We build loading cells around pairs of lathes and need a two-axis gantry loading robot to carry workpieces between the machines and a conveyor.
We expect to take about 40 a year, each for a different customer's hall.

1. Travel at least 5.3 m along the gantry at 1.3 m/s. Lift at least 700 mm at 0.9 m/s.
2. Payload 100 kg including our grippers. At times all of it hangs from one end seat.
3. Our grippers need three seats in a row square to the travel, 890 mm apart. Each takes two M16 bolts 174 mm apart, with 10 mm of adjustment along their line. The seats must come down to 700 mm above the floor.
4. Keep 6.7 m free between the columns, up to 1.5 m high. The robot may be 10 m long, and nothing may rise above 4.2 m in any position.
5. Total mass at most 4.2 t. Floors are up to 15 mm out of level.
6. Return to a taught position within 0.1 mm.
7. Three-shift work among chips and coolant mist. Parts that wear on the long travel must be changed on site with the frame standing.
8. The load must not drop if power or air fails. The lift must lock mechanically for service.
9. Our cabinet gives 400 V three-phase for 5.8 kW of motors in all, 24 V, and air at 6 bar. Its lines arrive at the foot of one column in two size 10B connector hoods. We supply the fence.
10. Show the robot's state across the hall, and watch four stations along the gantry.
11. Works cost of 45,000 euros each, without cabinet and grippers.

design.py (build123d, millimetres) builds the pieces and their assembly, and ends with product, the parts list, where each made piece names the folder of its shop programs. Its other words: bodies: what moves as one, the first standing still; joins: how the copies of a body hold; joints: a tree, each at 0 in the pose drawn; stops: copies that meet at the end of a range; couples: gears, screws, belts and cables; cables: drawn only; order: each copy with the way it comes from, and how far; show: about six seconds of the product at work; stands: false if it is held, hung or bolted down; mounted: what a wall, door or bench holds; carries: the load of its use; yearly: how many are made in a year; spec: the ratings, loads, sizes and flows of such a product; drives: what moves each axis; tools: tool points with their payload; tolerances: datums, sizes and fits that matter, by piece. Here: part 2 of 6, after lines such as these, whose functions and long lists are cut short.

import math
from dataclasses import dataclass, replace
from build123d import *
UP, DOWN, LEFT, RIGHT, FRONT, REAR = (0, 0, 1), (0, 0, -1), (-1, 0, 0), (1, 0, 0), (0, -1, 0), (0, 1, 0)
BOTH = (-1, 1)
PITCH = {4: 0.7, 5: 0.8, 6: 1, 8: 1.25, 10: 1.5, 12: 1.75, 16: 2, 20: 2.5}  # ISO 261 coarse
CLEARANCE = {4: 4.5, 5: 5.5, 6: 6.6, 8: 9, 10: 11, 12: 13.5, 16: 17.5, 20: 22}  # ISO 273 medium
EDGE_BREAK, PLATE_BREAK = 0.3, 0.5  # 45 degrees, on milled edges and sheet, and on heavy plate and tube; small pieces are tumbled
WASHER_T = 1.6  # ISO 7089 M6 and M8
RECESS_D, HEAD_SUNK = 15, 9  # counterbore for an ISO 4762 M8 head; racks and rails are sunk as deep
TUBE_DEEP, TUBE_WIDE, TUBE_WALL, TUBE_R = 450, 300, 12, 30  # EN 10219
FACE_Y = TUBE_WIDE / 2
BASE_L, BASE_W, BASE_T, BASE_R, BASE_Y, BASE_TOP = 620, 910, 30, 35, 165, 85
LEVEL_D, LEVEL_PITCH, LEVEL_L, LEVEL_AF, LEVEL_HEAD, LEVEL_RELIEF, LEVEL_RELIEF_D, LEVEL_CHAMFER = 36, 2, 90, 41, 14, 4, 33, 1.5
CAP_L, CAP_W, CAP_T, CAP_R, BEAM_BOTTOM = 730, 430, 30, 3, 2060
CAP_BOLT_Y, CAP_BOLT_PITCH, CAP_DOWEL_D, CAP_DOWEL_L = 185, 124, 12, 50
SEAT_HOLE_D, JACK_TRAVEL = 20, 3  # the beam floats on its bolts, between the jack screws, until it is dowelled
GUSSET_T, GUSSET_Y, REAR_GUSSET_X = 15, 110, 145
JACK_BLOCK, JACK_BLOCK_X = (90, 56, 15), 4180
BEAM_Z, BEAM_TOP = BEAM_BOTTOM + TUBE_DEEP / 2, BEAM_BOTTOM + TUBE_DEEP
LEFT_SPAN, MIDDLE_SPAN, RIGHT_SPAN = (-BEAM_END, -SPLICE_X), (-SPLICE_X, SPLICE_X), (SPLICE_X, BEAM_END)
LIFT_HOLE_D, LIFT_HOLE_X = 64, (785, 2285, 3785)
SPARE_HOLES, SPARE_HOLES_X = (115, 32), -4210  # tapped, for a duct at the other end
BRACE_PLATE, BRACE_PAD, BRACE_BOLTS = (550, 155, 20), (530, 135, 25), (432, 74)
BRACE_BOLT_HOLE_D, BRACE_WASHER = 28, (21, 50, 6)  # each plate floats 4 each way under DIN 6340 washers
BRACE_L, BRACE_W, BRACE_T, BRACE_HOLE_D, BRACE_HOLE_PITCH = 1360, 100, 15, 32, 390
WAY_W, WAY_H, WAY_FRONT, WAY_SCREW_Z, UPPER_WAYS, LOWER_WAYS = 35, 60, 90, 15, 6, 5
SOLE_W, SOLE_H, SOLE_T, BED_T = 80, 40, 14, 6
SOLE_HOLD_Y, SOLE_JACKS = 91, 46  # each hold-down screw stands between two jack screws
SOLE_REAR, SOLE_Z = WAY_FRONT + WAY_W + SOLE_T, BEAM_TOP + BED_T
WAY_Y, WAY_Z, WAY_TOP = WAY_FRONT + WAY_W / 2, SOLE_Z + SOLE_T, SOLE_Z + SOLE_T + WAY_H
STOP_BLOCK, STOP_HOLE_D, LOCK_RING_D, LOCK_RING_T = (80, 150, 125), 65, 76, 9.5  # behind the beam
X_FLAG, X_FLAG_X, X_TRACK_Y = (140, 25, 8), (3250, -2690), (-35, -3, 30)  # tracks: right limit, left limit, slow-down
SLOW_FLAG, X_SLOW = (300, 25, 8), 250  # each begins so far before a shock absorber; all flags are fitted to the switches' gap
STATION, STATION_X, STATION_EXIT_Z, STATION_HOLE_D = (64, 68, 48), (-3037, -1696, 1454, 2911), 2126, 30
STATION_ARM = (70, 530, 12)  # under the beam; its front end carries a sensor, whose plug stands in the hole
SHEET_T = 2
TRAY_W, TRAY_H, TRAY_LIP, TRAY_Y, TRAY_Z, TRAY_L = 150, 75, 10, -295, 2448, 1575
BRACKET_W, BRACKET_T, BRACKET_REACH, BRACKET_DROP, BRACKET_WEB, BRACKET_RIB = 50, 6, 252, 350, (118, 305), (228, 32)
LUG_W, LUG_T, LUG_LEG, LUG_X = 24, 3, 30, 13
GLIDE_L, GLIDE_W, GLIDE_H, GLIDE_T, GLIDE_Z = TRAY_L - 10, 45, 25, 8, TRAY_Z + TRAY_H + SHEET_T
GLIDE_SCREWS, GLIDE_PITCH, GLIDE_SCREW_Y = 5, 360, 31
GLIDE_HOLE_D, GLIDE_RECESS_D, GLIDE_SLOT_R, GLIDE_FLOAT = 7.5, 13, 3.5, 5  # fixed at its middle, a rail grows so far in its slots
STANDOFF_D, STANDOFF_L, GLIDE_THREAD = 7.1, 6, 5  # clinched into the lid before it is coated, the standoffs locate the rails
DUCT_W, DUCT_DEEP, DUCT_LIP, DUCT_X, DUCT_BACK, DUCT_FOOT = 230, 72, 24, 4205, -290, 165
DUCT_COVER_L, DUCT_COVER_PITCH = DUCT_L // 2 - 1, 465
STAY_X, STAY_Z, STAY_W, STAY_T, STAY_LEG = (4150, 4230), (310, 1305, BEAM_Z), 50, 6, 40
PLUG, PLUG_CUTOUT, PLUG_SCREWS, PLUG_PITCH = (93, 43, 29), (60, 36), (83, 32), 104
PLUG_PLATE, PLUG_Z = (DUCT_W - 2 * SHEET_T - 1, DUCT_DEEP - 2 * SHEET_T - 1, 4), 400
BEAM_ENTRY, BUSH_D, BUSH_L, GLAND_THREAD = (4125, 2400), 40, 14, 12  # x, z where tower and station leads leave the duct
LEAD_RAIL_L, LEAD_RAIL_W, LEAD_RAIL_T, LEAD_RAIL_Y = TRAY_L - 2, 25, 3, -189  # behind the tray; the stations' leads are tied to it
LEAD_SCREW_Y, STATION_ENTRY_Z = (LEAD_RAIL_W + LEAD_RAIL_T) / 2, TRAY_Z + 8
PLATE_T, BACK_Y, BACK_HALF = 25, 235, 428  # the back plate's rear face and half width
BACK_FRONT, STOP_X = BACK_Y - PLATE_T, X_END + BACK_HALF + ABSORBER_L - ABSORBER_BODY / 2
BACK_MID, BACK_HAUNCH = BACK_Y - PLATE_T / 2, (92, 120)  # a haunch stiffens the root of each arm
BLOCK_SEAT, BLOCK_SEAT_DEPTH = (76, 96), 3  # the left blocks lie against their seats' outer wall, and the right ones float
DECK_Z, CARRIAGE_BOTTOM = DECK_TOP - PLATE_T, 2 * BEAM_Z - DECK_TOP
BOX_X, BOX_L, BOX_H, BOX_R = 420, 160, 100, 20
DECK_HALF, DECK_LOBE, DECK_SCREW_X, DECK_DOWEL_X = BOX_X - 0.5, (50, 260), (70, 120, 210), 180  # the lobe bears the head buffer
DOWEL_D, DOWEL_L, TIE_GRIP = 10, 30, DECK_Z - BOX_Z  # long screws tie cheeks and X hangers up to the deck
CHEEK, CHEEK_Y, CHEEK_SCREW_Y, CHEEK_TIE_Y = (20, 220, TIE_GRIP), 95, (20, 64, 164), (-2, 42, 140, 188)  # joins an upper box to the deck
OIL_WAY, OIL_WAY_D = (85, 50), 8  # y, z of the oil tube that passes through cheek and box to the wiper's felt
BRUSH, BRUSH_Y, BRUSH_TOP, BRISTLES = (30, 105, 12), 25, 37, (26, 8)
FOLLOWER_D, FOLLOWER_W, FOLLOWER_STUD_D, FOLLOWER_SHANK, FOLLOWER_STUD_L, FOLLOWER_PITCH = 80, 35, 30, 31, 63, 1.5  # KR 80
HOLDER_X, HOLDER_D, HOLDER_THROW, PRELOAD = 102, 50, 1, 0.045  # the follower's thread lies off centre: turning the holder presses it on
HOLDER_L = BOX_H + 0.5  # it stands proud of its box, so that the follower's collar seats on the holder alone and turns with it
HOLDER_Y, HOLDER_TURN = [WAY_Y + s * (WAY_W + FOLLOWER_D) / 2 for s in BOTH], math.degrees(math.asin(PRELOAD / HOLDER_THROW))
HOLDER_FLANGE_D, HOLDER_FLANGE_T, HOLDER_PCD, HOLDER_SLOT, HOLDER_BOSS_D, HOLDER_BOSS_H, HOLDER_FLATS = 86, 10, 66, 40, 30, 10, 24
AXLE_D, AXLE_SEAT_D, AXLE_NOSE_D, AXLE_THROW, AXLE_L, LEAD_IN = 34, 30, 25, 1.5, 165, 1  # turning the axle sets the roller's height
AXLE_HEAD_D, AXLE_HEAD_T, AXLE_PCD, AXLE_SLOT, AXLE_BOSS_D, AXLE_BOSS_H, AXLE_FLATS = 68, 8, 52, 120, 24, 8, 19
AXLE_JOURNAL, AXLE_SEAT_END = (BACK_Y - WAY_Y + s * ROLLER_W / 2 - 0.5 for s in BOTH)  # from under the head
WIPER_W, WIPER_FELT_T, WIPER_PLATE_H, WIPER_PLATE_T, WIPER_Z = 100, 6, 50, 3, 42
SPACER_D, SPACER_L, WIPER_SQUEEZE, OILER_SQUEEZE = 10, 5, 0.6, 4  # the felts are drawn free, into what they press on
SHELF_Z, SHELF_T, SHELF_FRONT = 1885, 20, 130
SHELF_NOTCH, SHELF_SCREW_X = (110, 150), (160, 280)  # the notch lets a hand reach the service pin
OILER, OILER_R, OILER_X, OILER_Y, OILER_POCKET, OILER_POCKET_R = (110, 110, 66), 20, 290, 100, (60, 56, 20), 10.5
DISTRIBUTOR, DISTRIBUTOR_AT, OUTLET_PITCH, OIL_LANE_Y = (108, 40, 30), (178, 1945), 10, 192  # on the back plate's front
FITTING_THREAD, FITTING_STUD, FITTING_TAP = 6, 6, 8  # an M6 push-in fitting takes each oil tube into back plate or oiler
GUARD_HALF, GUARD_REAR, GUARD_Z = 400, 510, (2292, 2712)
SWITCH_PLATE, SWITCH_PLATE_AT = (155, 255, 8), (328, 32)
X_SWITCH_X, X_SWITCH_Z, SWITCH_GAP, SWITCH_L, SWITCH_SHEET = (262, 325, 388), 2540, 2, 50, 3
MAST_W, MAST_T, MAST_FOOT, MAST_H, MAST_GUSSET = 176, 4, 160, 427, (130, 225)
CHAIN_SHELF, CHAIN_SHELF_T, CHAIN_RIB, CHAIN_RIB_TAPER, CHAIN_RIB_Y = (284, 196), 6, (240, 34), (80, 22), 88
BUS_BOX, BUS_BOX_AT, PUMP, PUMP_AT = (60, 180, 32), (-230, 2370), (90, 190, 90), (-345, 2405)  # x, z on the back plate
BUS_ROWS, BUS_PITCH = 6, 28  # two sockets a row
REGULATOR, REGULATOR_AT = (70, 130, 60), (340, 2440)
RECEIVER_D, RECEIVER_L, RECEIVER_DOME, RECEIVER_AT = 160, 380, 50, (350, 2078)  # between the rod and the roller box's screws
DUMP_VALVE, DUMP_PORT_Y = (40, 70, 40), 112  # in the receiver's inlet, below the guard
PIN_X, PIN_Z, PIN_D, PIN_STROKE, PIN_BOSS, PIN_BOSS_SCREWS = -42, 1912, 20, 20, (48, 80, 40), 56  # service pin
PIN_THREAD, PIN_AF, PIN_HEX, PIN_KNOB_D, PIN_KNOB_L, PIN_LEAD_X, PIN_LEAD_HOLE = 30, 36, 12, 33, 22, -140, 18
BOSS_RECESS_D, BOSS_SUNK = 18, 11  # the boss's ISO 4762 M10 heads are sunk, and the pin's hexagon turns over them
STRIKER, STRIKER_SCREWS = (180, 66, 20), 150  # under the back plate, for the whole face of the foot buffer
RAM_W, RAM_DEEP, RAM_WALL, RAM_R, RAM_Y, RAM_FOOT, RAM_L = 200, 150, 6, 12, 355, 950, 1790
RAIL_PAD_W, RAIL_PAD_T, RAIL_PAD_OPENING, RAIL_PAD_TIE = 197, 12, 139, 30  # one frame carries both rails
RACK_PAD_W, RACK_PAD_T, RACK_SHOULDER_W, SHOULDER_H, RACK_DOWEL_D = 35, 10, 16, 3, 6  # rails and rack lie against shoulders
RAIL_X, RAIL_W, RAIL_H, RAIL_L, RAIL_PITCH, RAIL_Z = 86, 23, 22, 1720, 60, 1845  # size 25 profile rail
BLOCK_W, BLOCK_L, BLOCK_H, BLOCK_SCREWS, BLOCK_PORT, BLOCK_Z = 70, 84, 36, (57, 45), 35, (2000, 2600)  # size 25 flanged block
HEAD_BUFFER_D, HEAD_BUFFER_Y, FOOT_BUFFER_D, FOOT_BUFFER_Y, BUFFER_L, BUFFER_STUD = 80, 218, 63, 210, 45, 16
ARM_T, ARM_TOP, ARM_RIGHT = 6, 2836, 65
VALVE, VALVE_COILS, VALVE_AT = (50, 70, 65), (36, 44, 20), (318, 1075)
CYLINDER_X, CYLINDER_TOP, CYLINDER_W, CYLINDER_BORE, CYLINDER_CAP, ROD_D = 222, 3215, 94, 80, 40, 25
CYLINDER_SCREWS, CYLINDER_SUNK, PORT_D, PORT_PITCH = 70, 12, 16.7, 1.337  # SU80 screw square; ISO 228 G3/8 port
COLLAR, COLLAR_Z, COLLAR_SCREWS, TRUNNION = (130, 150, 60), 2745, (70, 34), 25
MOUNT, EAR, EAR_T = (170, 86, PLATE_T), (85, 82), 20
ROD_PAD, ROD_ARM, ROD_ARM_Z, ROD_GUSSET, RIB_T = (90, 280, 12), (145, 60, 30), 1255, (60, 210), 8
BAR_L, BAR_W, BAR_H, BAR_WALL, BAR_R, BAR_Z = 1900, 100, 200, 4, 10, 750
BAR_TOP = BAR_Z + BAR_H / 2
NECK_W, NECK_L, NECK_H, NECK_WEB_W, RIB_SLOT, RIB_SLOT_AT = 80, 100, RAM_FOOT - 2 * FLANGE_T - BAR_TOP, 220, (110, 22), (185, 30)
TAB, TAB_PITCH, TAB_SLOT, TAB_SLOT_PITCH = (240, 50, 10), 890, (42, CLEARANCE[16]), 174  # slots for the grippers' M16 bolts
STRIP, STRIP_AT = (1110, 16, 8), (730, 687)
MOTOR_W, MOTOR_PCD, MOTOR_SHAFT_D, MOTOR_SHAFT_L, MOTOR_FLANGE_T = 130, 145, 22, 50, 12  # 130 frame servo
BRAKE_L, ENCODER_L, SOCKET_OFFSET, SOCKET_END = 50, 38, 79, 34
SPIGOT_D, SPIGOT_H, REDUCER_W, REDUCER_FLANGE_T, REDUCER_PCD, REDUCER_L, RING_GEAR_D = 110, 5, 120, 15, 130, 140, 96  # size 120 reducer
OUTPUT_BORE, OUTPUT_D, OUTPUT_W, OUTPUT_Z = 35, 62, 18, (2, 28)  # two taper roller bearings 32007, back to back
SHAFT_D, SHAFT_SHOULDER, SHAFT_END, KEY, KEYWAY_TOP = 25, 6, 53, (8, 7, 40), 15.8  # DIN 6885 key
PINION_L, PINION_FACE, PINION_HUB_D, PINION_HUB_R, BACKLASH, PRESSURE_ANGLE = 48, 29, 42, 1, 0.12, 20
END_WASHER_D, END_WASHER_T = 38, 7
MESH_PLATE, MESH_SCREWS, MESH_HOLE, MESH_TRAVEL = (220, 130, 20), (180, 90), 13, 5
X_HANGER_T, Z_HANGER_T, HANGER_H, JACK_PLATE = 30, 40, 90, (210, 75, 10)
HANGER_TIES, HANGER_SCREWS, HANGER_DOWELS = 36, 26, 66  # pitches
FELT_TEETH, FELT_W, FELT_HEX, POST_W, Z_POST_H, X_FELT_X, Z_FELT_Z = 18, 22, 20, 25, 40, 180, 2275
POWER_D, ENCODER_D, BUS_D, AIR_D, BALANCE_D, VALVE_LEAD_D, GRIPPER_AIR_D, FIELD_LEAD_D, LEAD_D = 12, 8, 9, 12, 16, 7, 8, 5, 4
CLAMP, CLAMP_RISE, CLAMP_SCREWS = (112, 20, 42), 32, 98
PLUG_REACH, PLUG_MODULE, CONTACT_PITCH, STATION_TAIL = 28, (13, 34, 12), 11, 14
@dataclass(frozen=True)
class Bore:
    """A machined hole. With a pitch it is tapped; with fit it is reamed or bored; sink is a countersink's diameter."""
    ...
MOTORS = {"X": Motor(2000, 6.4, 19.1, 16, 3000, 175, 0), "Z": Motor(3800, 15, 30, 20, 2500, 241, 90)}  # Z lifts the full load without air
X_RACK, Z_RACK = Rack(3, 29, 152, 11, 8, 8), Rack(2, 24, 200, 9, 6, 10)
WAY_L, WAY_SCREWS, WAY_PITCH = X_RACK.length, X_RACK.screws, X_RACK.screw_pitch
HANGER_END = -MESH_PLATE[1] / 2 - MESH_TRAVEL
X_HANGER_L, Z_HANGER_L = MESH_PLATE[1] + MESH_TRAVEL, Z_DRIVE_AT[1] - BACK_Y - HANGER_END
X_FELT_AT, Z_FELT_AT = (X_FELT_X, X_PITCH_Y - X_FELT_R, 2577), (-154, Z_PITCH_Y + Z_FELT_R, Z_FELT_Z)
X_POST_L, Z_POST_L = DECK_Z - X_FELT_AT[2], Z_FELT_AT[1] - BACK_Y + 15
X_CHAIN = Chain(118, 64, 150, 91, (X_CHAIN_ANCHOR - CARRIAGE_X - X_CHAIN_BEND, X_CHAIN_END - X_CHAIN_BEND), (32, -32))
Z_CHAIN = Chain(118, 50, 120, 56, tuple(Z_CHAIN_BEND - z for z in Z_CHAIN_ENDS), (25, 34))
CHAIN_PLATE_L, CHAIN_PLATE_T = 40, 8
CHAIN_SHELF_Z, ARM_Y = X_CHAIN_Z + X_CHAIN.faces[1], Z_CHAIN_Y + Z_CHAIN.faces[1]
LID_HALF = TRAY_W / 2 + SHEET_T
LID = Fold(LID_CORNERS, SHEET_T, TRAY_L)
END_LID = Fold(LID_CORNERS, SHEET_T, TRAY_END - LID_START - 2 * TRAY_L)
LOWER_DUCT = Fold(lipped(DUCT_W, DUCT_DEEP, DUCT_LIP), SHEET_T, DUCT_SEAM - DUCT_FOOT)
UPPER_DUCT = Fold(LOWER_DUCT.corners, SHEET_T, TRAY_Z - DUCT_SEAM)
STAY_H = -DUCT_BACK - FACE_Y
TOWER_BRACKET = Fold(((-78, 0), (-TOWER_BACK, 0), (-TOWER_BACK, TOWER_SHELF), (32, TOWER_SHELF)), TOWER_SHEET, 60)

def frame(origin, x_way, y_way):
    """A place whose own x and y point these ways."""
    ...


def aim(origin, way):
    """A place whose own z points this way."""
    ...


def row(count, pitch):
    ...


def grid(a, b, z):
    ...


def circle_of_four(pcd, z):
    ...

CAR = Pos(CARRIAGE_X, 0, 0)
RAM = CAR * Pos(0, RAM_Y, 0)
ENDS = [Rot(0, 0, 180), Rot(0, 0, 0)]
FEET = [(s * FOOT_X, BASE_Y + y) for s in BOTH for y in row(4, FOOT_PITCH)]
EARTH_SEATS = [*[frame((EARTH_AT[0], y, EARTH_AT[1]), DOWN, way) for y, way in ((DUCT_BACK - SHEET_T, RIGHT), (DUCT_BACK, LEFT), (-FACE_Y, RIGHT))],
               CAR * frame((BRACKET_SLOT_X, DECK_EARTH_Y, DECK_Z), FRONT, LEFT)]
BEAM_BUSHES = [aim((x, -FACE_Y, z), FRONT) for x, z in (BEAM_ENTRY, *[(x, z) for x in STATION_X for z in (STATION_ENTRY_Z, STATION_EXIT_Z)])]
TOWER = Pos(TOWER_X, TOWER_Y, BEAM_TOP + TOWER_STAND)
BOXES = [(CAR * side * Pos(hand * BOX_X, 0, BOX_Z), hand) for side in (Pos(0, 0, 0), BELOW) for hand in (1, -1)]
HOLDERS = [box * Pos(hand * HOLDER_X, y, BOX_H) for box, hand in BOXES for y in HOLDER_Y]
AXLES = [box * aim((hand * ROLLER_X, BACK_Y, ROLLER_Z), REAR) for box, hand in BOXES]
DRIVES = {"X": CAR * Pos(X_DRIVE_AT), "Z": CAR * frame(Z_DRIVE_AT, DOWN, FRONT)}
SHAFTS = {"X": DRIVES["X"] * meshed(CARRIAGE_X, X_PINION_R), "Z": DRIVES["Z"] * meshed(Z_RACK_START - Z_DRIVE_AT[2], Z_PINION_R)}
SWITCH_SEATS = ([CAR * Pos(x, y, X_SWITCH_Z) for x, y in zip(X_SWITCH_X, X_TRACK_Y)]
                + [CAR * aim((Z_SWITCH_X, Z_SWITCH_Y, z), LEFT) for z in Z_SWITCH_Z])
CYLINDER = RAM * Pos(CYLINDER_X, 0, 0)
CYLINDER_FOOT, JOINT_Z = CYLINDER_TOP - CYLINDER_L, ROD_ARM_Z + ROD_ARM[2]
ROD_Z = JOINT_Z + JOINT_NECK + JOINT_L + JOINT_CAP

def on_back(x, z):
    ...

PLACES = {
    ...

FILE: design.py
    "Valve block": [CAR * frame((-RAM_W / 2, *VALVE_AT), FRONT, UP)],
    "Rod pad": [RAM * frame((RAM_W / 2, 0, ROD_ARM_Z - 20 + ROD_PAD[1] / 2), REAR, UP)],
    "Rod arm": [RAM * Pos(RAM_W / 2 + ROD_PAD[2] + ROD_ARM[0] / 2, 0, ROD_ARM_Z)],
    "Rod gusset": [RAM * frame((RAM_W / 2 + ROD_PAD[2], s * 20, JOINT_Z), RIGHT, UP) for s in BOTH],
    "Floating joint": [CYLINDER * Pos(0, 0, JOINT_Z)],
    "Joint socket": [CYLINDER * Pos(0, 0, ROD_Z)],
    "Piston rod": [CYLINDER * Pos(0, 0, ROD_Z)],
    "Crossbar": [RAM * Pos(0, 0, BAR_Z)],
    "Crossbar end": [RAM * end * frame((0, -BAR_L / 2, BAR_Z), RIGHT, UP) for end in ENDS],
    "Neck": [RAM * Pos(0, 0, BAR_TOP)],
    "Neck web": [RAM * end * frame((0, -NECK_L / 2, BAR_TOP), RIGHT, UP) for end in ENDS],
    "Crossbar rib": [RAM * end * frame((0, -NECK_L / 2 - RIB_T, BAR_TOP), FRONT, UP) for end in ENDS],
    "Crossbar flange": [RAM * Pos(0, 0, BAR_TOP + NECK_H)],
    "Gripper tab": [RAM * Pos(0, y, BAR_Z - BAR_H / 2 - TAB[2]) for y in row(3, TAB_PITCH)],
    "Sensor strip": [CAR * frame((-BAR_W / 2, *STRIP_AT), FRONT, UP)],
}
for axis, drive in DRIVES.items():
    motor = drive * Pos(0, 0, REDUCER_L) * Rot(0, 0, MOTORS[axis].turn)
    motor_end = motor * Pos(0, 0, MOTORS[axis].length)
    PLACES |= {
        f"{axis} reducer housing": [drive],
        f"{axis} reducer bearing": [drive * Pos(0, 0, z) for z in OUTPUT_Z],
        f"{axis} planet carrier": [SHAFTS[axis]],
        f"{axis} sun shaft": [drive],
        f"{axis} pinion": [SHAFTS[axis] * Pos(0, 0, -SHAFT_SHOULDER - PINION_L)],
        f"{axis} motor case": [motor],
        f"{axis} motor stator": [motor],
        f"{axis} motor rotor": [motor],
        f"{axis} motor bearing": [motor * Pos(0, 0, 3), motor_end * Pos(0, 0, -18)],
        f"{axis} motor brake": [motor_end],
        f"{axis} motor encoder": [motor_end * Pos(0, 0, BRAKE_L)],
        f"{axis} motor encoder board": [motor_end * Pos(0, 0, BRAKE_L)],
    }


# ---------------------------------------------------------------- holes, in each piece's own coordinates, and what goes into them
def plain(points, along, d, depth):
    return [Bore(p, along, d, depth) for p in points]


def clear(points, along, screw, depth, sunk=False):
    """Clearance holes; a countersink takes an ISO 10642 head."""
    return [Bore(p, along, CLEARANCE[screw], depth, sink=2.24 * screw if sunk else 0) for p in points]


def tapped(points, along, d, depth, blind=False, pitch=0):
    return [Bore(p, along, d, depth, blind, pitch or PITCH[d]) for p in points]


def reamed(points, along, d, depth, blind=False):
    return [Bore(p, along, d, depth, blind, fit=True) for p in points]


def deburred(holes):
    """These holes with their mouths broken."""
    return [replace(h, sink=h.d + 2 * PLATE_BREAK) for h in holes]


def deburred_through(holes):
    """These through holes with both mouths broken."""
    exits = [Bore(tuple(Vector(h.at) + Vector(h.along) * h.depth), tuple(-v for v in h.along), h.drill_d, PLATE_BREAK, sink=h.sink) for h in deburred(holes)]
    return deburred(holes) + exits


def recesses(holes, depth=HEAD_SUNK):
    """The counterbores of these M8 clearance holes."""
    return [replace(h, d=RECESS_D, depth=depth) for h in holes]


def mouths(piece, holes, sunk=0):
    """Where screws enter these holes, on every copy of the piece."""
    return [place * aim(h.at, -Vector(h.along)) * Pos(0, 0, -sunk) for place in PLACES[piece] for h in holes]


def lifted(places, height):
    return [place * Pos(0, 0, height) for place in places]


def nuts_under(screws, grip):
    return [screw * aim((0, 0, -grip), DOWN) for screw in screws]


def transfer(screws, grip, piece, d, depth, blind=False, thread=True, fit=False, pitch=0):
    """The holes that these screws meet in the first copy of a piece, after passing through grip."""
    holes = []
    for screw in screws:
        seat = Plane(PLACES[piece][0].inverse() * screw * Pos(0, 0, -grip))
        at, along = (tuple(round(v, 3) + 0.0 for v in vector) for vector in (seat.origin, -seat.z_dir))
        holes.append(Bore(at, along, d, depth, blind, pitch or PITCH[d] if thread and not fit else 0, fit))
    return holes


# Columns, seats and braces
BASE_HOLES = (tapped([(x, y, BASE_T) for x, y in FEET], DOWN, LEVEL_D, BASE_T, pitch=LEVEL_PITCH)
              + plain([(0, 0, BASE_T)], DOWN, 20, BASE_T))  # the column's vent
SEAT_BOLTS = plain([(x, s * CAP_BOLT_Y, CAP_T) for s in BOTH for x in row(6, CAP_BOLT_PITCH)], DOWN, SEAT_HOLE_D, CAP_T)
SEAT_DOWELS = reamed([(s * 2 * CAP_BOLT_PITCH, s * CAP_BOLT_Y, CAP_T) for s in BOTH], DOWN, CAP_DOWEL_D, CAP_T)
END_RIB_HOLES = deburred_through(tapped([(24, z, GUSSET_T / 2) for z in (50, 130)], DOWN, 10, GUSSET_T))
JACK_BLOCK_HOLES = (clear([(s * 28, -CAP_T / 2, JACK_BLOCK[2]) for s in BOTH], DOWN, 8, JACK_BLOCK[2])
                    + tapped([(0, CAP_T / 2 - 2, JACK_BLOCK[2])], DOWN, 10, JACK_BLOCK[2]))
BRACE_PLATE_HOLES = plain(grid(*BRACE_BOLTS, BRACE_PLATE[2]), DOWN, BRACE_BOLT_HOLE_D, BRACE_PLATE[2])
BRACE_PAD_HOLES = tapped(grid(*BRACE_BOLTS, BRACE_PAD[2]), DOWN, 20, BRACE_PAD[2])
BRACE_BAR_HOLES = deburred_through(plain([(x, 0, BRACE_T / 2) for x in row(3, BRACE_HOLE_PITCH)], DOWN, BRACE_HOLE_D, BRACE_T))
PLACES |= {
    "Seat washer": mouths("Beam seat", SEAT_BOLTS),
    "Seat bolt": mouths("Beam seat", SEAT_BOLTS, -3),
    "Seat dowel": mouths("Beam seat", SEAT_DOWELS, CAP_DOWEL_L),
    "Jack block screw": mouths("Jack block", JACK_BLOCK_HOLES[:2]),
    "Beam jack screw": mouths("Jack block", JACK_BLOCK_HOLES[2:], JACK_BLOCK[2] + JACK_TRAVEL - 25),
    "Brace washer": mouths("Brace plate", BRACE_PLATE_HOLES),
    "Brace bolt": mouths("Brace plate", BRACE_PLATE_HOLES, -BRACE_WASHER[2]),
}
CAP_HOLES = (deburred_through(tapped([h.at for h in SEAT_BOLTS], DOWN, 16, CAP_T))
             + transfer(PLACES["Jack block screw"][:4], JACK_BLOCK[2], "Column cap", 8, 18, blind=True))


# Guideways and racks
def sole_holes(screws):
    """The holes of a sole bar that takes so many screws of a guideway, by what goes into them."""
    along, stations, hold_y = row(screws, WAY_PITCH), row(screws // 2, 2 * WAY_PITCH), SOLE_REAR - SOLE_HOLD_Y
    return {"Guideway screw": clear([(x, 0, SOLE_T + WAY_SCREW_Z) for x in along], REAR, 8, SOLE_T),
            "X rack screw": tapped([(x, SOLE_T + WAY_W + X_RACK.hole_y, SOLE_T) for x in along], DOWN, 8, SOLE_T),
            "Sole screw": clear([(x, hold_y, SOLE_T) for x in stations], DOWN, 8, SOLE_T),
            "Sole jack screw": tapped([(x, hold_y + y, SOLE_T) for x in stations for y in row(2, SOLE_JACKS)], DOWN, 8, SOLE_T)}


SOLE_HOLES = {"Sole bar": sole_holes(WAY_SCREWS), "Half sole bar": sole_holes(WAY_SCREWS // 2)}
WAY_HOLES = tapped([(x, WAY_W / 2, WAY_SCREW_Z) for x in row(WAY_SCREWS, WAY_PITCH)], FRONT, 8, 20, blind=True)
X_RACK_HOLES, Z_RACK_HOLES = (clear([(x, r.hole_y, r.size) for x in row(r.screws, r.screw_pitch)], DOWN, r.screw, r.size) for r in (X_RACK, Z_RACK))
Z_RACK_DOWELS = reamed([(x, Z_RACK.hole_y, Z_RACK.size) for x in row(2, 8 * Z_RACK.screw_pitch)], DOWN, RACK_DOWEL_D, Z_RACK.size)
RAIL_HOLES = clear([(x, 0, RAIL_H) for x in row(RAIL_L // RAIL_PITCH + 1, RAIL_PITCH)], DOWN, 6, RAIL_H)
PLACES |= {screw: [seat for bar, holes in SOLE_HOLES.items() for seat in mouths(bar, holes[screw], sunk)]
           for screw, sunk in (("Guideway screw", 0), ("Sole screw", HEAD_SUNK), ("Sole jack screw", SOLE_T + BED_T - 16))}
PLACES |= {
    "X rack screw": mouths("X rack", X_RACK_HOLES, HEAD_SUNK),
    "Z rack screw": mouths("Z rack", Z_RACK_HOLES, HEAD_SUNK - 1),
    "Rack dowel": mouths("Z rack", Z_RACK_DOWELS, Z_RACK.size + RACK_PAD_T - 1),
    "Rail screw": mouths("Z rail", RAIL_HOLES, HEAD_SUNK),
}
SOLE_FEET = lifted(PLACES["Sole screw"], HEAD_SUNK - SOLE_T - BED_T)  # where the hold-down screws enter the beam
RAIL_PAD_HOLES = transfer(PLACES["Rail screw"], RAIL_H - HEAD_SUNK, "Rail pad", 6, RAIL_PAD_T)
RACK_PAD_HOLES = (transfer(PLACES["Z rack screw"], Z_RACK.size - HEAD_SUNK + 1, "Rack pad", 6, RACK_PAD_T)
                  + transfer(mouths("Z rack", Z_RACK_DOWELS), Z_RACK.size, "Rack pad", RACK_DOWEL_D, RACK_PAD_T, fit=True))

# Tray, duct and chains
X_CHAIN_HOLES, Z_CHAIN_HOLES = (
    [hole for side, run, face in zip(BOTH, c.runs, c.faces) for hole in
     tapped([(run - CHAIN_PLATE_L / 2, face, s * 35) for s in BOTH], REAR if face < side * c.radius else FRONT, 6, CHAIN_PLATE_T)]
    for c in (X_CHAIN, Z_CHAIN))
X_CHAIN_SEATS, Z_CHAIN_SEATS = mouths("X chain", X_CHAIN_HOLES), mouths("Z chain", Z_CHAIN_HOLES)
STRAP_SCREWS = clear([(BRACKET_T, -50, -15), (BRACKET_T, -50, 15), (BRACKET_T, 16 - BRACKET_DROP, 0)], LEFT, 6, BRACKET_T)
LUG_HOLES = clear([(20, LUG_T, 0)], FRONT, 6, LUG_T)
STRAP_HOLES = (STRAP_SCREWS + tapped([(-TRAY_Y - FACE_Y - s * (TRAY_W / 2 + LUG_HOLES[0].at[0]), 0, s * LUG_X) for s in BOTH], FRONT, 6, BRACKET_T)
               + tapped([(-FACE_Y - LEAD_RAIL_Y - LEAD_SCREW_Y, 0, s * LUG_X) for s in BOTH], FRONT, 4, BRACKET_T))
LID_SCREW_X, TAPPING_PILOT = (80, 880, 1400), 3.3
LID_HOLES = clear([(-LID_HALF, -15, x - LID.length / 2) for x in LID_SCREW_X[:2]], RIGHT, 4, SHEET_T)
END_LID_HOLES = clear([(-LID_HALF, -15, x - END_LID.length / 2) for x in LID_SCREW_X], RIGHT, 4, SHEET_T)
GLIDE_HOLES = plain([(x, GLIDE_SCREW_Y, GLIDE_T) for x in row(GLIDE_SCREWS, GLIDE_PITCH)], DOWN, GLIDE_HOLE_D, GLIDE_T)
LEAD_RAIL_HOLES = clear([(x, LEAD_SCREW_Y, LEAD_RAIL_T) for x in row(2, TRAY_L - 2 * LUG_X)], DOWN, 4, LEAD_RAIL_T, sunk=True)
STAY_HOLES = (clear([(12 - STAY_LEG, STAY_T, z) for z in row(2, 28)], FRONT, 6, STAY_T)
              + tapped([(STAY_LEG - 17, STAY_H, 0)], FRONT, 6, STAY_T))
DUCT_COVER_HOLES = clear([(s * (DUCT_W / 2 - 15), y, SHEET_T) for s in BOTH for y in row(3, DUCT_COVER_PITCH)], DOWN, 4, SHEET_T)
PLUG_HOLES = clear(grid(*PLUG_SCREWS, 6), DOWN, 4, 6)
CLAMP_HOLES = clear([(x, 0, CLAMP[2]) for x in row(2, CLAMP_SCREWS)], DOWN, 5, CLAMP[2])
PLACES |= {
    "Bracket screw": mouths("Bracket strap", STRAP_SCREWS),
    "Lug screw": mouths("Tray lug", LUG_HOLES),
    "Lid screw": mouths("Tray lid", LID_HOLES) + mouths("End lid", END_LID_HOLES),
    "Glide standoff": mouths("Glide rail", GLIDE_HOLES, GLIDE_T + SHEET_T),
    "Glide screw": mouths("Glide rail", GLIDE_HOLES, GLIDE_T + SHEET_T - STANDOFF_L),
    "Lead rail screw": mouths("Lead rail", LEAD_RAIL_HOLES),
    "Stay screw": mouths("Duct stay", STAY_HOLES[:2]),
    "Duct screw": mouths("Duct stay", STAY_HOLES[2:], -SHEET_T),
    "Duct cover screw": mouths("Duct cover", DUCT_COVER_HOLES),
    "Connector screw": mouths("Base connector", PLUG_HOLES),
    "Chain anchor screw": lifted(X_CHAIN_SEATS[:2], SHEET_T),
    "Chain end screw": lifted(X_CHAIN_SEATS[2:], CHAIN_SHELF_T),
    "Chain mast screw": lifted(Z_CHAIN_SEATS[:2], MAST_T),
    "Chain arm screw": lifted(Z_CHAIN_SEATS[2:], ARM_T),
    "Clamp screw": mouths("Cable clamp", CLAMP_HOLES),
    "Clamp nut": nuts_under(mouths("Cable clamp", CLAMP_HOLES)[:8], CLAMP[2] + SHEET_T),
}


def clamp_holes(k, sheet):
    return transfer(PLACES["Clamp screw"][2 * k:2 * k + 2], CLAMP[2], sheet, CLEARANCE[5], SHEET_T, thread=False)


def duct_holes(piece, fold):
    """For the screws of stays and covers."""
    holes = (transfer(PLACES["Duct screw"], 0, piece, CLEARANCE[6], SHEET_T, thread=False)
             + transfer(PLACES["Duct cover screw"], SHEET_T, piece, TAPPING_PILOT, SHEET_T, thread=False))
    return [h for h in holes if abs(h.at[2]) < fold.length / 2]

LID_GLIDE_HOLES = transfer(PLACES["Glide standoff"][:2 * GLIDE_SCREWS], -SHEET_T, "Tray lid", STANDOFF_D, SHEET_T, thread=False)
ANCHOR_TRAY_HOLES = (transfer(PLACES["Lid screw"][:2], SHEET_T, "Anchor tray", TAPPING_PILOT, SHEET_T, thread=False)
                     + transfer(PLACES["Chain anchor screw"], 0, "Anchor tray", CLEARANCE[6], SHEET_T, thread=False) + clamp_holes(2, "Anchor tray"))
COVERED_TRAY_HOLES = transfer(PLACES["Lid screw"][2:4], SHEET_T, "Covered tray", TAPPING_PILOT, SHEET_T, thread=False)
END_TRAY_HOLES = transfer(PLACES["Lid screw"][6:], SHEET_T, "End tray", TAPPING_PILOT, SHEET_T, thread=False) + clamp_holes(3, "End tray")
LOWER_DUCT_HOLES = (duct_holes("Lower duct", LOWER_DUCT) + clamp_holes(0, "Lower duct")
                    + transfer(EARTH_SEATS[:1], 0, "Lower duct", CLEARANCE[6], SHEET_T, thread=False))
UPPER_DUCT_HOLES = (duct_holes("Upper duct", UPPER_DUCT) + clamp_holes(1, "Upper duct")
                    + transfer(PLACES["Cable bush"][:1], 0, "Upper duct", BUSH_D, SHEET_T, thread=False))
PLUG_PLATE_HOLES = transfer(PLACES["Connector screw"], 6, "Connector plate", 4, PLUG_PLATE[2])

# What the beam carries
STOP_BLOCK_HOLES = transfer(PLACES["Lock ring"][:1], 0, "Stop block", STOP_HOLE_D, STOP_BLOCK[0], thread=False)
X_FLAG_HOLES, SLOW_FLAG_HOLES = (clear([(x, 0, t) for x in row(2, length - 40)], DOWN, 6, t, sunk=True) for length, _, t in (X_FLAG, SLOW_FLAG))
STATION_HOLES = clear([(s * 23, s * 23, STATION[2]) for s in BOTH], DOWN, 5, STATION[2])
STATION_ARM_SCREWS = clear([(0, y - STATION_ARM[1] / 2, STATION_ARM[2]) for y in (20, 65)], DOWN, 6, STATION_ARM[2])
STATION_SOCKET = Bore((0, 0, -STATION_TAIL), UP, 12, 8, pitch=1)
TOWER_FOOT_HOLES = clear([(0, s * 20, 6) for s in BOTH], DOWN, 4, 6)
TOWER_BRACKET_SCREWS = clear([(-64, TOWER_BRACKET.t, s * 17) for s in BOTH], FRONT, 6, TOWER_BRACKET.t)
PLACES |= {
    "X flag screw": mouths("X flag", X_FLAG_HOLES) + mouths("Slow flag", SLOW_FLAG_HOLES),
    "Station screw": mouths("Station sensor", STATION_HOLES),
    "Station plug": mouths("Station sensor", [STATION_SOCKET]),
    "Station arm screw": mouths("Station arm", STATION_ARM_SCREWS),
    "Tower bracket screw": mouths("Tower bracket", TOWER_BRACKET_SCREWS),
    "Tower screw": mouths("Tower foot", TOWER_FOOT_HOLES),
}
STATION_ARM_HOLES = (STATION_ARM_SCREWS + transfer(PLACES["Station screw"][:2], STATION[2], "Station arm", 5, STATION_ARM[2])
                     + transfer(PLACES["Station sensor"][:1], 0, "Station arm", STATION_HOLE_D, STATION_ARM[2], thread=False))
TOWER_BRACKET_HOLES = (TOWER_BRACKET_SCREWS + transfer(PLACES["Tower screw"], 6, "Tower bracket", 4, TOWER_BRACKET.t)
                       + transfer([TOWER], 0, "Tower bracket", 12, TOWER_BRACKET.t, thread=False))


def within(span, holes):
    return [h for h in holes if abs(h.at[0]) < (span[1] - span[0]) / 2]


def beam_holes(piece, span):
    """The holes of a length of the beam, and those for the sole bars, which are drilled in one line after welding."""
    lifting = [aim((s * x, t * FACE_Y, BEAM_Z), (0, t, 0)) for s in BOTH for t in BOTH for x in LIFT_HOLE_X]
    spare = [aim((SPARE_HOLES_X + x, -FACE_Y, BEAM_Z + z), FRONT) for x, z, _ in grid(*SPARE_HOLES, 0)]
    holes = (deburred(transfer(lifting, 0, piece, LIFT_HOLE_D, TUBE_WALL, thread=False))
             + transfer(BEAM_BUSHES, 0, piece, BUSH_D, TUBE_WALL, thread=False)
             + transfer(PLACES["Cable gland"], 0, piece, GLAND_THREAD, TUBE_WALL, pitch=1.5)
             + transfer(PLACES["Bracket screw"], BRACKET_T, piece, 6, TUBE_WALL)
             + transfer(STAY_FEET[8:], 0, piece, 6, TUBE_WALL) + deburred(transfer(spare, 0, piece, 6, TUBE_WALL))
             + transfer(PLACES["X flag screw"], X_FLAG[2], piece, 6, TUBE_WALL)
             + transfer(PLACES["Station arm screw"], STATION_ARM[2], piece, 6, TUBE_WALL)
             + transfer(PLACES["Tower bracket screw"], TOWER_BRACKET.t, piece, 6, TUBE_WALL))
    return within(span, holes), within(span, transfer(SOLE_FEET, 0, piece, 8, TUBE_WALL))


STAY_FEET = lifted(PLACES["Stay screw"], -STAY_T)
LEFT_BEAM_HOLES, LEFT_SOLE_HOLES = beam_holes("Left beam", LEFT_SPAN)
MIDDLE_BEAM_HOLES, MIDDLE_SOLE_HOLES = beam_holes("Middle beam", MIDDLE_SPAN)
RIGHT_BEAM_HOLES, RIGHT_SOLE_HOLES = beam_holes("Right beam", RIGHT_SPAN)
RIGHT_COLUMN_HOLES = transfer(STAY_FEET[:8] + EARTH_SEATS[2:3], 0, "Right column", 6, TUBE_WALL)

# Roller boxes
HOLDER_HOLES = (reamed([(HOLDER_THROW, 0, -HOLDER_L)], UP, FOLLOWER_STUD_D, FOLLOWER_SHANK, blind=True)
                + tapped([(HOLDER_THROW, 0, FOLLOWER_SHANK - HOLDER_L)], UP, FOLLOWER_STUD_D, FOLLOWER_STUD_L - FOLLOWER_SHANK + 3, True, FOLLOWER_PITCH))
HOLDER_SLOTS, AXLE_SLOTS = (45, 135, 225, 315), (0, 180)
WIPER_PLATE_HOLES = clear([(s * 30, 0, WIPER_PLATE_T) for s in BOTH], DOWN, 6, WIPER_PLATE_T)
WIPER_FELT_HOLES = plain([(*h.at[:2], WIPER_FELT_T) for h in WIPER_PLATE_HOLES], DOWN, SPACER_D - 0.4, WIPER_FELT_T)  # they keep the spacers captive
WIPER_OIL_HOLES = plain([(s * (WAY_Y - OIL_WAY[0]), OIL_WAY[1] - WIPER_Z, WIPER_FELT_T) for s in BOTH], DOWN, LEAD_D + 0.3, WIPER_FELT_T)  # one takes the oil tube
BRUSH_HOLES = clear([(0, y, BRUSH[2]) for y in (10, BRUSH_TOP - 10)], DOWN, 5, BRUSH[2])
HOLDER_SEATS = [holder * Pos(p) for holder in HOLDERS for p in circle_of_four(HOLDER_PCD, HOLDER_FLANGE_T)]
AXLE_SEATS = [axle * Pos(x, 0, AXLE_HEAD_T) for axle in AXLES for x in row(2, AXLE_PCD)]
BOX_SCREWS, BOX_DOWEL = ((22, 80), (58, 80), (143, 80), (143, 20)), (143, 50)  # x, z on a box's rear face
PULL_DOWEL_D = DOWEL_D + 0.01  # ISO 8735, m6
PULL_THREAD = tapped([(0, 0, DOWEL_L)], DOWN, 6, 10, blind=True)  # by it a box's dowel is drawn out to the rear, to take the box off
CHEEK_TIES = clear([(0, y - CHEEK_Y, 0) for y in CHEEK_TIE_Y], UP, 8, CHEEK[2])
PLACES |= {
    "Holder washer": HOLDER_SEATS,
    "Holder screw": lifted(HOLDER_SEATS, WASHER_T),
    "Axle washer": AXLE_SEATS,
    "Axle screw": lifted(AXLE_SEATS, WASHER_T),
    "Wiper spacer": mouths("Wiper plate", WIPER_PLATE_HOLES, WIPER_PLATE_T + SPACER_L),
    "Wiper screw": mouths("Wiper plate", WIPER_PLATE_HOLES),
    "Box screw": [box * aim((hand * x, BACK_Y, z), REAR) for box, hand in BOXES for x, z in BOX_SCREWS],
    "Box dowel": [box * aim((hand * BOX_DOWEL[0], BACK_FRONT - DOWEL_L / 2, BOX_DOWEL[1]), REAR) for box, hand in BOXES],
    "Cheek screw": [box * aim((-hand * CHEEK[0], y, CHEEK[2] / 2), (-hand, 0, 0)) for box, hand in BOXES[:2] for y in CHEEK_SCREW_Y],
    "Brush screw": mouths("Rack brush", BRUSH_HOLES),
}


def box_holes(piece, hand):
    k = 0 if hand > 0 else 1
    return (reamed([(hand * HOLDER_X, y, BOX_H) for y in HOLDER_Y], DOWN, HOLDER_D, BOX_H)
            + transfer(HOLDER_SEATS[8 * k:8 * k + 8], HOLDER_FLANGE_T, piece, 8, 18, blind=True)
            + transfer(AXLES[k:k + 1], PLATE_T, piece, AXLE_D, AXLE_JOURNAL - PLATE_T + 1, fit=True)
            + transfer(AXLES[k:k + 1], PLATE_T, piece, AXLE_NOSE_D, AXLE_L - PLATE_T + 2, blind=True, fit=True)
            + transfer(PLACES["Box screw"][4 * k:4 * k + 4], PLATE_T, piece, 12, 24, blind=True)
            + transfer(PLACES["Box dowel"][k:k + 1], -DOWEL_L / 2, piece, DOWEL_D, DOWEL_L / 2 + 1, blind=True, fit=True)
            + transfer(PLACES["Wiper screw"][2 * k:2 * k + 2], WIPER_PLATE_T + SPACER_L, piece, 6, 14, blind=True)
            + transfer(PLACES["Cheek screw"][3 * k:3 * k + 3], CHEEK[0], piece, 10, 23, blind=True)
            + tapped([(hand * BOX_L, BRUSH_Y, h.at[1]) for h in BRUSH_HOLES], (-hand, 0, 0), 5, 12, blind=True)
            + [Bore((hand * x, *OIL_WAY), (way, 0, 0), OIL_WAY_D, BOX_L / 2) for x, way in ((0, hand), (BOX_L, -hand))])


RIGHT_BOX_HOLES, LEFT_BOX_HOLES = box_holes("Right roller box", 1), box_holes("Left roller box", -1)
CHEEK_HOLES = (CHEEK_TIES + transfer(PLACES["Cheek screw"][:3], 0, "Deck cheek", CLEARANCE[10], CHEEK[0], thread=False)
               + plain([(-CHEEK[0] / 2, OIL_WAY[0] - CHEEK_Y, OIL_WAY[1])], RIGHT, OIL_WAY_D, CHEEK[0]))

# Drives
MOTOR_HOLES = clear(circle_of_four(MOTOR_PCD, MOTOR_FLANGE_T), DOWN, 8, MOTOR_FLANGE_T)
REDUCER_HOLES = (clear(circle_of_four(REDUCER_PCD, REDUCER_FLANGE_T), DOWN, 8, REDUCER_FLANGE_T)
                 + tapped(circle_of_four(MOTOR_PCD, REDUCER_L), DOWN, 8, 22, blind=True))
MESH_PLATE_HOLES = (tapped(circle_of_four(REDUCER_PCD, MESH_PLATE[2]), DOWN, 8, MESH_PLATE[2])
                    + tapped(grid(*MESH_SCREWS, MESH_PLATE[2]), DOWN, 10, MESH_PLATE[2]))
JACK_PLATE_HOLES = (clear([(s * MESH_SCREWS[0] / 2, y, JACK_PLATE[2]) for s in BOTH for y in (14, 38)], DOWN, 8, JACK_PLATE[2])
                    + tapped([(0, -MESH_PLATE[2] / 2, JACK_PLATE[2])], DOWN, 8, JACK_PLATE[2]))
END_WASHER_HOLES = clear([(0, 0, END_WASHER_T)], DOWN, 8, END_WASHER_T, sunk=True)
SHAFT_HOLES = tapped([(0, 0, -SHAFT_END)], UP, 8, 20, blind=True)
POWER_SOCKET, ENCODER_SOCKET = (Bore((SOCKET_OFFSET, SOCKET_END, z), FRONT, d, 8, pitch=1) for d, z in ((23, BRAKE_L / 2), (17, ENCODER_L / 2)))
X_MESH_SEATS = [DRIVES["X"] * Pos(p) for p in grid(*MESH_SCREWS, HANGER_H + PLATE_T)]
Z_MESH_SEATS = [DRIVES["Z"] * Pos(p) for p in grid(*MESH_SCREWS, HANGER_H)]
PLACES |= {
    "Motor screw": mouths("X motor case", MOTOR_HOLES) + mouths("Z motor case", MOTOR_HOLES),
    "Reducer screw": [screw for axis in DRIVES for screw in mouths(f"{axis} reducer housing", REDUCER_HOLES[:4])],
    "Power plug": [plug for axis in DRIVES for plug in mouths(f"{axis} motor brake", [POWER_SOCKET])],
    "Encoder plug": [plug for axis in DRIVES for plug in mouths(f"{axis} motor encoder", [ENCODER_SOCKET])],
    "Pinion screw": mouths("End washer", END_WASHER_HOLES),
    "Mesh washer": X_MESH_SEATS + Z_MESH_SEATS,
    "X mesh screw": lifted(X_MESH_SEATS, 2),
    "Z mesh screw": lifted(Z_MESH_SEATS, 2),
    "Jack plate screw": mouths("Jack plate", JACK_PLATE_HOLES[:4]),
    "Mesh jack screw": mouths("Jack plate", JACK_PLATE_HOLES[4:], JACK_PLATE[2] + MESH_TRAVEL - 30),
    "Mesh jack nut": mouths("Jack plate", JACK_PLATE_HOLES[4:]),
}
HANGER_HOLES = (plain([(0, s * MESH_SCREWS[1] / 2, HANGER_H) for s in BOTH], DOWN, MESH_HOLE, HANGER_H)
                + transfer(PLACES["Jack plate screw"][:2], JACK_PLATE[2], "X hanger", 8, 12, blind=True))
X_POST_HOLES = tapped([(0, 0, 0)], UP, 8, 17, blind=True) + tapped([(0, 0, X_POST_L)], DOWN, 8, 18, blind=True)
Z_POST_HOLES = (tapped([(-POST_W / 2, 0, Z_FELT_AT[1] - BACK_Y)], RIGHT, 8, POST_W)
                + tapped([(0, y, 0) for y in row(2, Z_POST_H - 18)], UP, 6, 18, blind=True))

# The carriage's plates are machined flat, then screwed and dowelled together
DECK_SCREWS = clear([(s * x, BACK_MID, PLATE_T) for s in BOTH for x in DECK_SCREW_X], DOWN, 8, PLATE_T)
DECK_DOWELS = reamed([(s * DECK_DOWEL_X, BACK_MID, PLATE_T) for s in BOTH], DOWN, DOWEL_D, PLATE_T)
X_POST_SCREW = clear([(*X_FELT_AT[:2], PLATE_T)], DOWN, 8, PLATE_T, sunk=True)
X_HANGER_TIES = clear([(0, y, 0) for y in row(2, HANGER_TIES)], UP, 8, HANGER_H)
X_HANGER_RECESSES = recesses(X_HANGER_TIES, HANGER_H - TIE_GRIP)
Z_HANGER_SCREWS = tapped([(0, HANGER_END + Z_HANGER_L, HANGER_H / 2 + z) for z in row(2, HANGER_SCREWS)], FRONT, 12, 28, blind=True)
Z_HANGER_DOWELS = reamed([(0, HANGER_END + Z_HANGER_L, HANGER_H / 2 + z) for z in row(2, HANGER_DOWELS)], FRONT, DOWEL_D, DOWEL_L / 2 + 1, blind=True)
MOUNT_SCREWS = tapped([(x, -MOUNT[1] / 2, PLATE_T / 2) for x in row(3, 56)], REAR, 10, 23, blind=True)
EAR_HOLES = tapped([(EAR[0] - 15, 0, 0)], REAR, 8, 18, blind=True) + tapped([(0, y, 0) for y in (30, EAR[1] - 17)], RIGHT, 8, 18, blind=True)
SHELF_SCREWS = tapped([(s * x, BACK_FRONT, SHELF_T / 2) for s in BOTH for x in SHELF_SCREW_X], FRONT, 8, 18, blind=True)
STRIKER_HOLES = clear([(x, BACK_MID - FOOT_BUFFER_Y, 0) for x in row(2, STRIKER_SCREWS)], UP, 8, STRIKER[2])
PIN_BOSS_HOLES = (tapped([(0, y, 0) for y in row(2, PIN_BOSS_SCREWS)], UP, 10, 23, blind=True)
                  + tapped([(0, 0, 0)], UP, PIN_THREAD, PIN_BOSS[2], pitch=1.5))
PLACES |= {
    "Deck screw": mouths("Deck", DECK_SCREWS, HEAD_SUNK),
    "Deck dowel": mouths("Deck", DECK_DOWELS, PLATE_T + DOWEL_L / 2),
    "Cheek tie screw": mouths("Deck cheek", CHEEK_TIES),
    "X hanger screw": mouths("X hanger", X_HANGER_TIES, HANGER_H - TIE_GRIP),
    "Z hanger screw": mouths("Z hanger", Z_HANGER_SCREWS, -PLATE_T),
    "Hanger dowel": mouths("Z hanger", Z_HANGER_DOWELS, DOWEL_L / 2),
    "X post screw": mouths("Deck", X_POST_SCREW),
    "Z post screw": mouths("Z felt post", Z_POST_HOLES[1:], -PLATE_T),
    "Mount screw": mouths("Cylinder mount", MOUNT_SCREWS, -PLATE_T),
    "Ear screw": mouths("Mount ear", EAR_HOLES[:1], -PLATE_T) + mouths("Mount ear", EAR_HOLES[1:], -PLATE_T),
    "Shelf screw": mouths("Shelf", SHELF_SCREWS, -PLATE_T),
    "Striker screw": mouths("Striker pad", STRIKER_HOLES),
    "Boss screw": mouths("Pin boss", PIN_BOSS_HOLES[:2], BOSS_SUNK - PLATE_T),
}


# What deck and back plate carry
def foot_holes(length):
    """The two holes in the 4 mm foot of a bought unit."""
    return clear([(s * 18, s * (length / 2 + 8), 4) for s in BOTH], DOWN, 6, 4)


UNIT_LENGTHS = {"Fieldbus box": BUS_BOX[1], "Oil pump": PUMP[1], "Air regulator": REGULATOR[1], "Air receiver": RECEIVER_L}
BUS_SOCKETS = tapped([(x, y, BUS_BOX[2] + 10) for x in row(2, BUS_PITCH) for y in row(BUS_ROWS, -BUS_PITCH)], DOWN, 12, 8, pitch=1)
DISTRIBUTOR_HOLES = clear([(x, -10, DISTRIBUTOR[2]) for x in row(2, DISTRIBUTOR[0] - 18)], DOWN, 5, DISTRIBUTOR[2])
DUMP_PORT = tapped([(0, DUMP_PORT_Y, RECEIVER_D + 8)], DOWN, PORT_D, 12, pitch=PORT_PITCH)
BLOCK_HOLES = tapped(grid(*BLOCK_SCREWS, 0), UP, 8, 14)
COLLAR_HOLES = tapped([(x, -COLLAR[1] / 2, z) for x, z, _ in grid(*COLLAR_SCREWS, 0)], REAR, 10, 18, blind=True)
CYLINDER_CAP_HOLES = clear(grid(CYLINDER_SCREWS, CYLINDER_SCREWS, CYLINDER_CAP), DOWN, 8, CYLINDER_CAP)
GLAND_HOLES = clear(grid(CYLINDER_SCREWS, CYLINDER_SCREWS, 0), UP, 8, CYLINDER_CAP)
VENT_PORT = tapped([(0, 0, CYLINDER_CAP)], DOWN, PORT_D, CYLINDER_CAP, pitch=PORT_PITCH)
SWITCH_PLATE_HOLES = (clear([(x, y, SWITCH_PLATE[2]) for x in row(2, 100) for y in (-30, 35, 100)], DOWN, 6, SWITCH_PLATE[2])
                      + clear([(x, -80, SWITCH_PLATE[2]) for x in row(2, 100)], DOWN, 6, SWITCH_PLATE[2]))
Z_SWITCH_BRACKET_HOLES = (clear([(23, SWITCH_SHEET, s * 11) for s in BOTH], FRONT, 5, SWITCH_SHEET)
                          + transfer(SWITCH_SEATS[3:4], -SWITCH_SHEET, "Z switch bracket", 12.5, SWITCH_SHEET, thread=False))
MAST_SCREWS = clear([(x, MAST_T, s * 60) for x in (45, 135) for s in BOTH], FRONT, 8, MAST_T)
MAST_HOLES = MAST_SCREWS + transfer(PLACES["Chain mast screw"], 0, "Chain mast", CLEARANCE[6], MAST_T, thread=False)
CHAIN_BRACKET_SCREWS = clear([(-CHAIN_SHELF_T, DECK_Z + PLATE_T / 2 - CHAIN_SHELF_Z, z) for z in (-78, 78)], RIGHT, 8, CHAIN_SHELF_T)
CHAIN_BRACKET_HOLES = CHAIN_BRACKET_SCREWS + transfer(PLACES["Chain end screw"], 0, "Chain bracket", CLEARANCE[6], CHAIN_SHELF_T, thread=False)
GUARD_HOLES = clear([(s * (GUARD_HALF + 16), SHEET_T, z) for s in BOTH for z in (-180, -30, 120)], FRONT, 6, SHEET_T)
OILER_INLET = tapped([(0, OILER[1] / 2, OILER[2] - 13)], FRONT, FITTING_THREAD, FITTING_TAP, blind=True)
OILER_HOLES = (tapped([(s * 35, -20, 0) for s in BOTH], UP, 8, 18, blind=True)
               + OILER_INLET + plain([OILER_INLET[0].at], FRONT, 4, 32))  # the oil's way to the felt
PLACES |= {
    "Sensor plug": mouths("Fieldbus box", BUS_SOCKETS[:-1]),
    "Distributor screw": mouths("Oil distributor", DISTRIBUTOR_HOLES),
    "Dump valve": [on_back(*RECEIVER_AT) * Pos(DUMP_PORT[0].at)],
    "Block screw": mouths("Guide block", BLOCK_HOLES, BLOCK_SEAT_DEPTH - PLATE_T),
    "Collar screw": mouths("Cylinder barrel", COLLAR_HOLES, -PLATE_T),
    "Cylinder screw": mouths("Cylinder cap", CYLINDER_CAP_HOLES, CYLINDER_SUNK) + mouths("Cylinder gland", GLAND_HOLES, CYLINDER_SUNK),
    "Switch plate screw": mouths("Switch plate", SWITCH_PLATE_HOLES),
    "Switch plate nut": nuts_under(mouths("Switch plate", SWITCH_PLATE_HOLES[6:]), SWITCH_PLATE[2] + SWITCH_SHEET),
    "Switch bracket screw": mouths("Z switch bracket", Z_SWITCH_BRACKET_HOLES[:2]),
    "Mast screw": mouths("Chain mast", MAST_SCREWS),
    "Chain bracket screw": mouths("Chain bracket", CHAIN_BRACKET_SCREWS),
    "Guard screw": mouths("Guard", GUARD_HOLES),
    "Oiler screw": mouths("Oiler", OILER_HOLES[:2], -SHELF_T),
    "Unit screw": [screw for unit, length in UNIT_LENGTHS.items() for screw in mouths(unit, foot_holes(length))],
}
X_SWITCH_BRACKET_HOLES = (transfer(SWITCH_SEATS[:3], -SWITCH_SHEET, "X switch bracket", 12.5, SWITCH_SHEET, thread=False)
                          + transfer(PLACES["Switch plate screw"][6:], SWITCH_PLATE[2], "X switch bracket", CLEARANCE[6], SWITCH_SHEET, thread=False))
BARREL_HOLES = COLLAR_HOLES + transfer(PLACES["Cylinder screw"], CYLINDER_CAP - CYLINDER_SUNK, "Cylinder barrel", 8, 20, blind=True)
MOUNT_HOLES = (MOUNT_SCREWS + transfer(PLACES["Collar screw"], 0, "Cylinder mount", CLEARANCE[10], PLATE_T, thread=False)
               + transfer(PLACES["Ear screw"][2:], 0, "Cylinder mount", CLEARANCE[8], PLATE_T, thread=False))
SHELF_HOLES = SHELF_SCREWS + transfer(PLACES["Oiler screw"], 0, "Shelf", CLEARANCE[8], SHELF_T, thread=False)
DECK_HOLES = (DECK_SCREWS + DECK_DOWELS + X_POST_SCREW + transfer(X_MESH_SEATS, 0, "Deck", MESH_HOLE, PLATE_T, thread=False)
              + transfer(PLACES["Cheek tie screw"] + PLACES["X hanger screw"], TIE_GRIP, "Deck", 8, 17, blind=True)
              + transfer(PLACES["Mount screw"], 0, "Deck", CLEARANCE[10], PLATE_T, thread=False)
              + transfer(PLACES["Ear screw"][:2], 0, "Deck", CLEARANCE[8], PLATE_T, thread=False)
              + transfer(PLACES["Switch plate screw"][:6], SWITCH_PLATE[2], "Deck", 6, 15, blind=True)
              + transfer(PLACES["Mast screw"], MAST_T, "Deck", 8, PLATE_T)
              + transfer(PLACES["Clamp screw"][8:], CLAMP[2], "Deck", 5, 12, blind=True) + transfer(EARTH_SEATS[3:], 0, "Deck", 6, 14, blind=True)
              + transfer(PLACES["Chain bracket screw"], CHAIN_SHELF_T, "Deck", 8, 18, blind=True))
BLOCK_PORTS = [(s * RAIL_X, z - side * BLOCK_PORT) for side, z in zip(BOTH, BLOCK_Z) for s in BOTH]  # x, z where oil passes through the back plate
BLOCK_INLETS = tapped([(x, z - BEAM_Z, PLATE_T) for x, z in BLOCK_PORTS], DOWN, FITTING_THREAD, FITTING_TAP, blind=True)
PLACES["Oil fitting"] = mouths("Back plate", BLOCK_INLETS) + mouths("Oiler", OILER_INLET)
BACK_DOWELS = (transfer(PLACES["Hanger dowel"], -DOWEL_L / 2 - PLATE_T, "Back plate", DOWEL_D, PLATE_T, fit=True)
               + transfer(PLACES["Deck dowel"], -DOWEL_L / 2, "Back plate", DOWEL_D, DOWEL_L / 2 + 1, blind=True, fit=True))
BOSS_SCREWS = transfer(PLACES["Boss screw"], -BOSS_SUNK, "Back plate", CLEARANCE[10], PLATE_T, thread=False)
BOSS_RECESSES = [replace(h, d=BOSS_RECESS_D, depth=BOSS_SUNK) for h in BOSS_SCREWS]
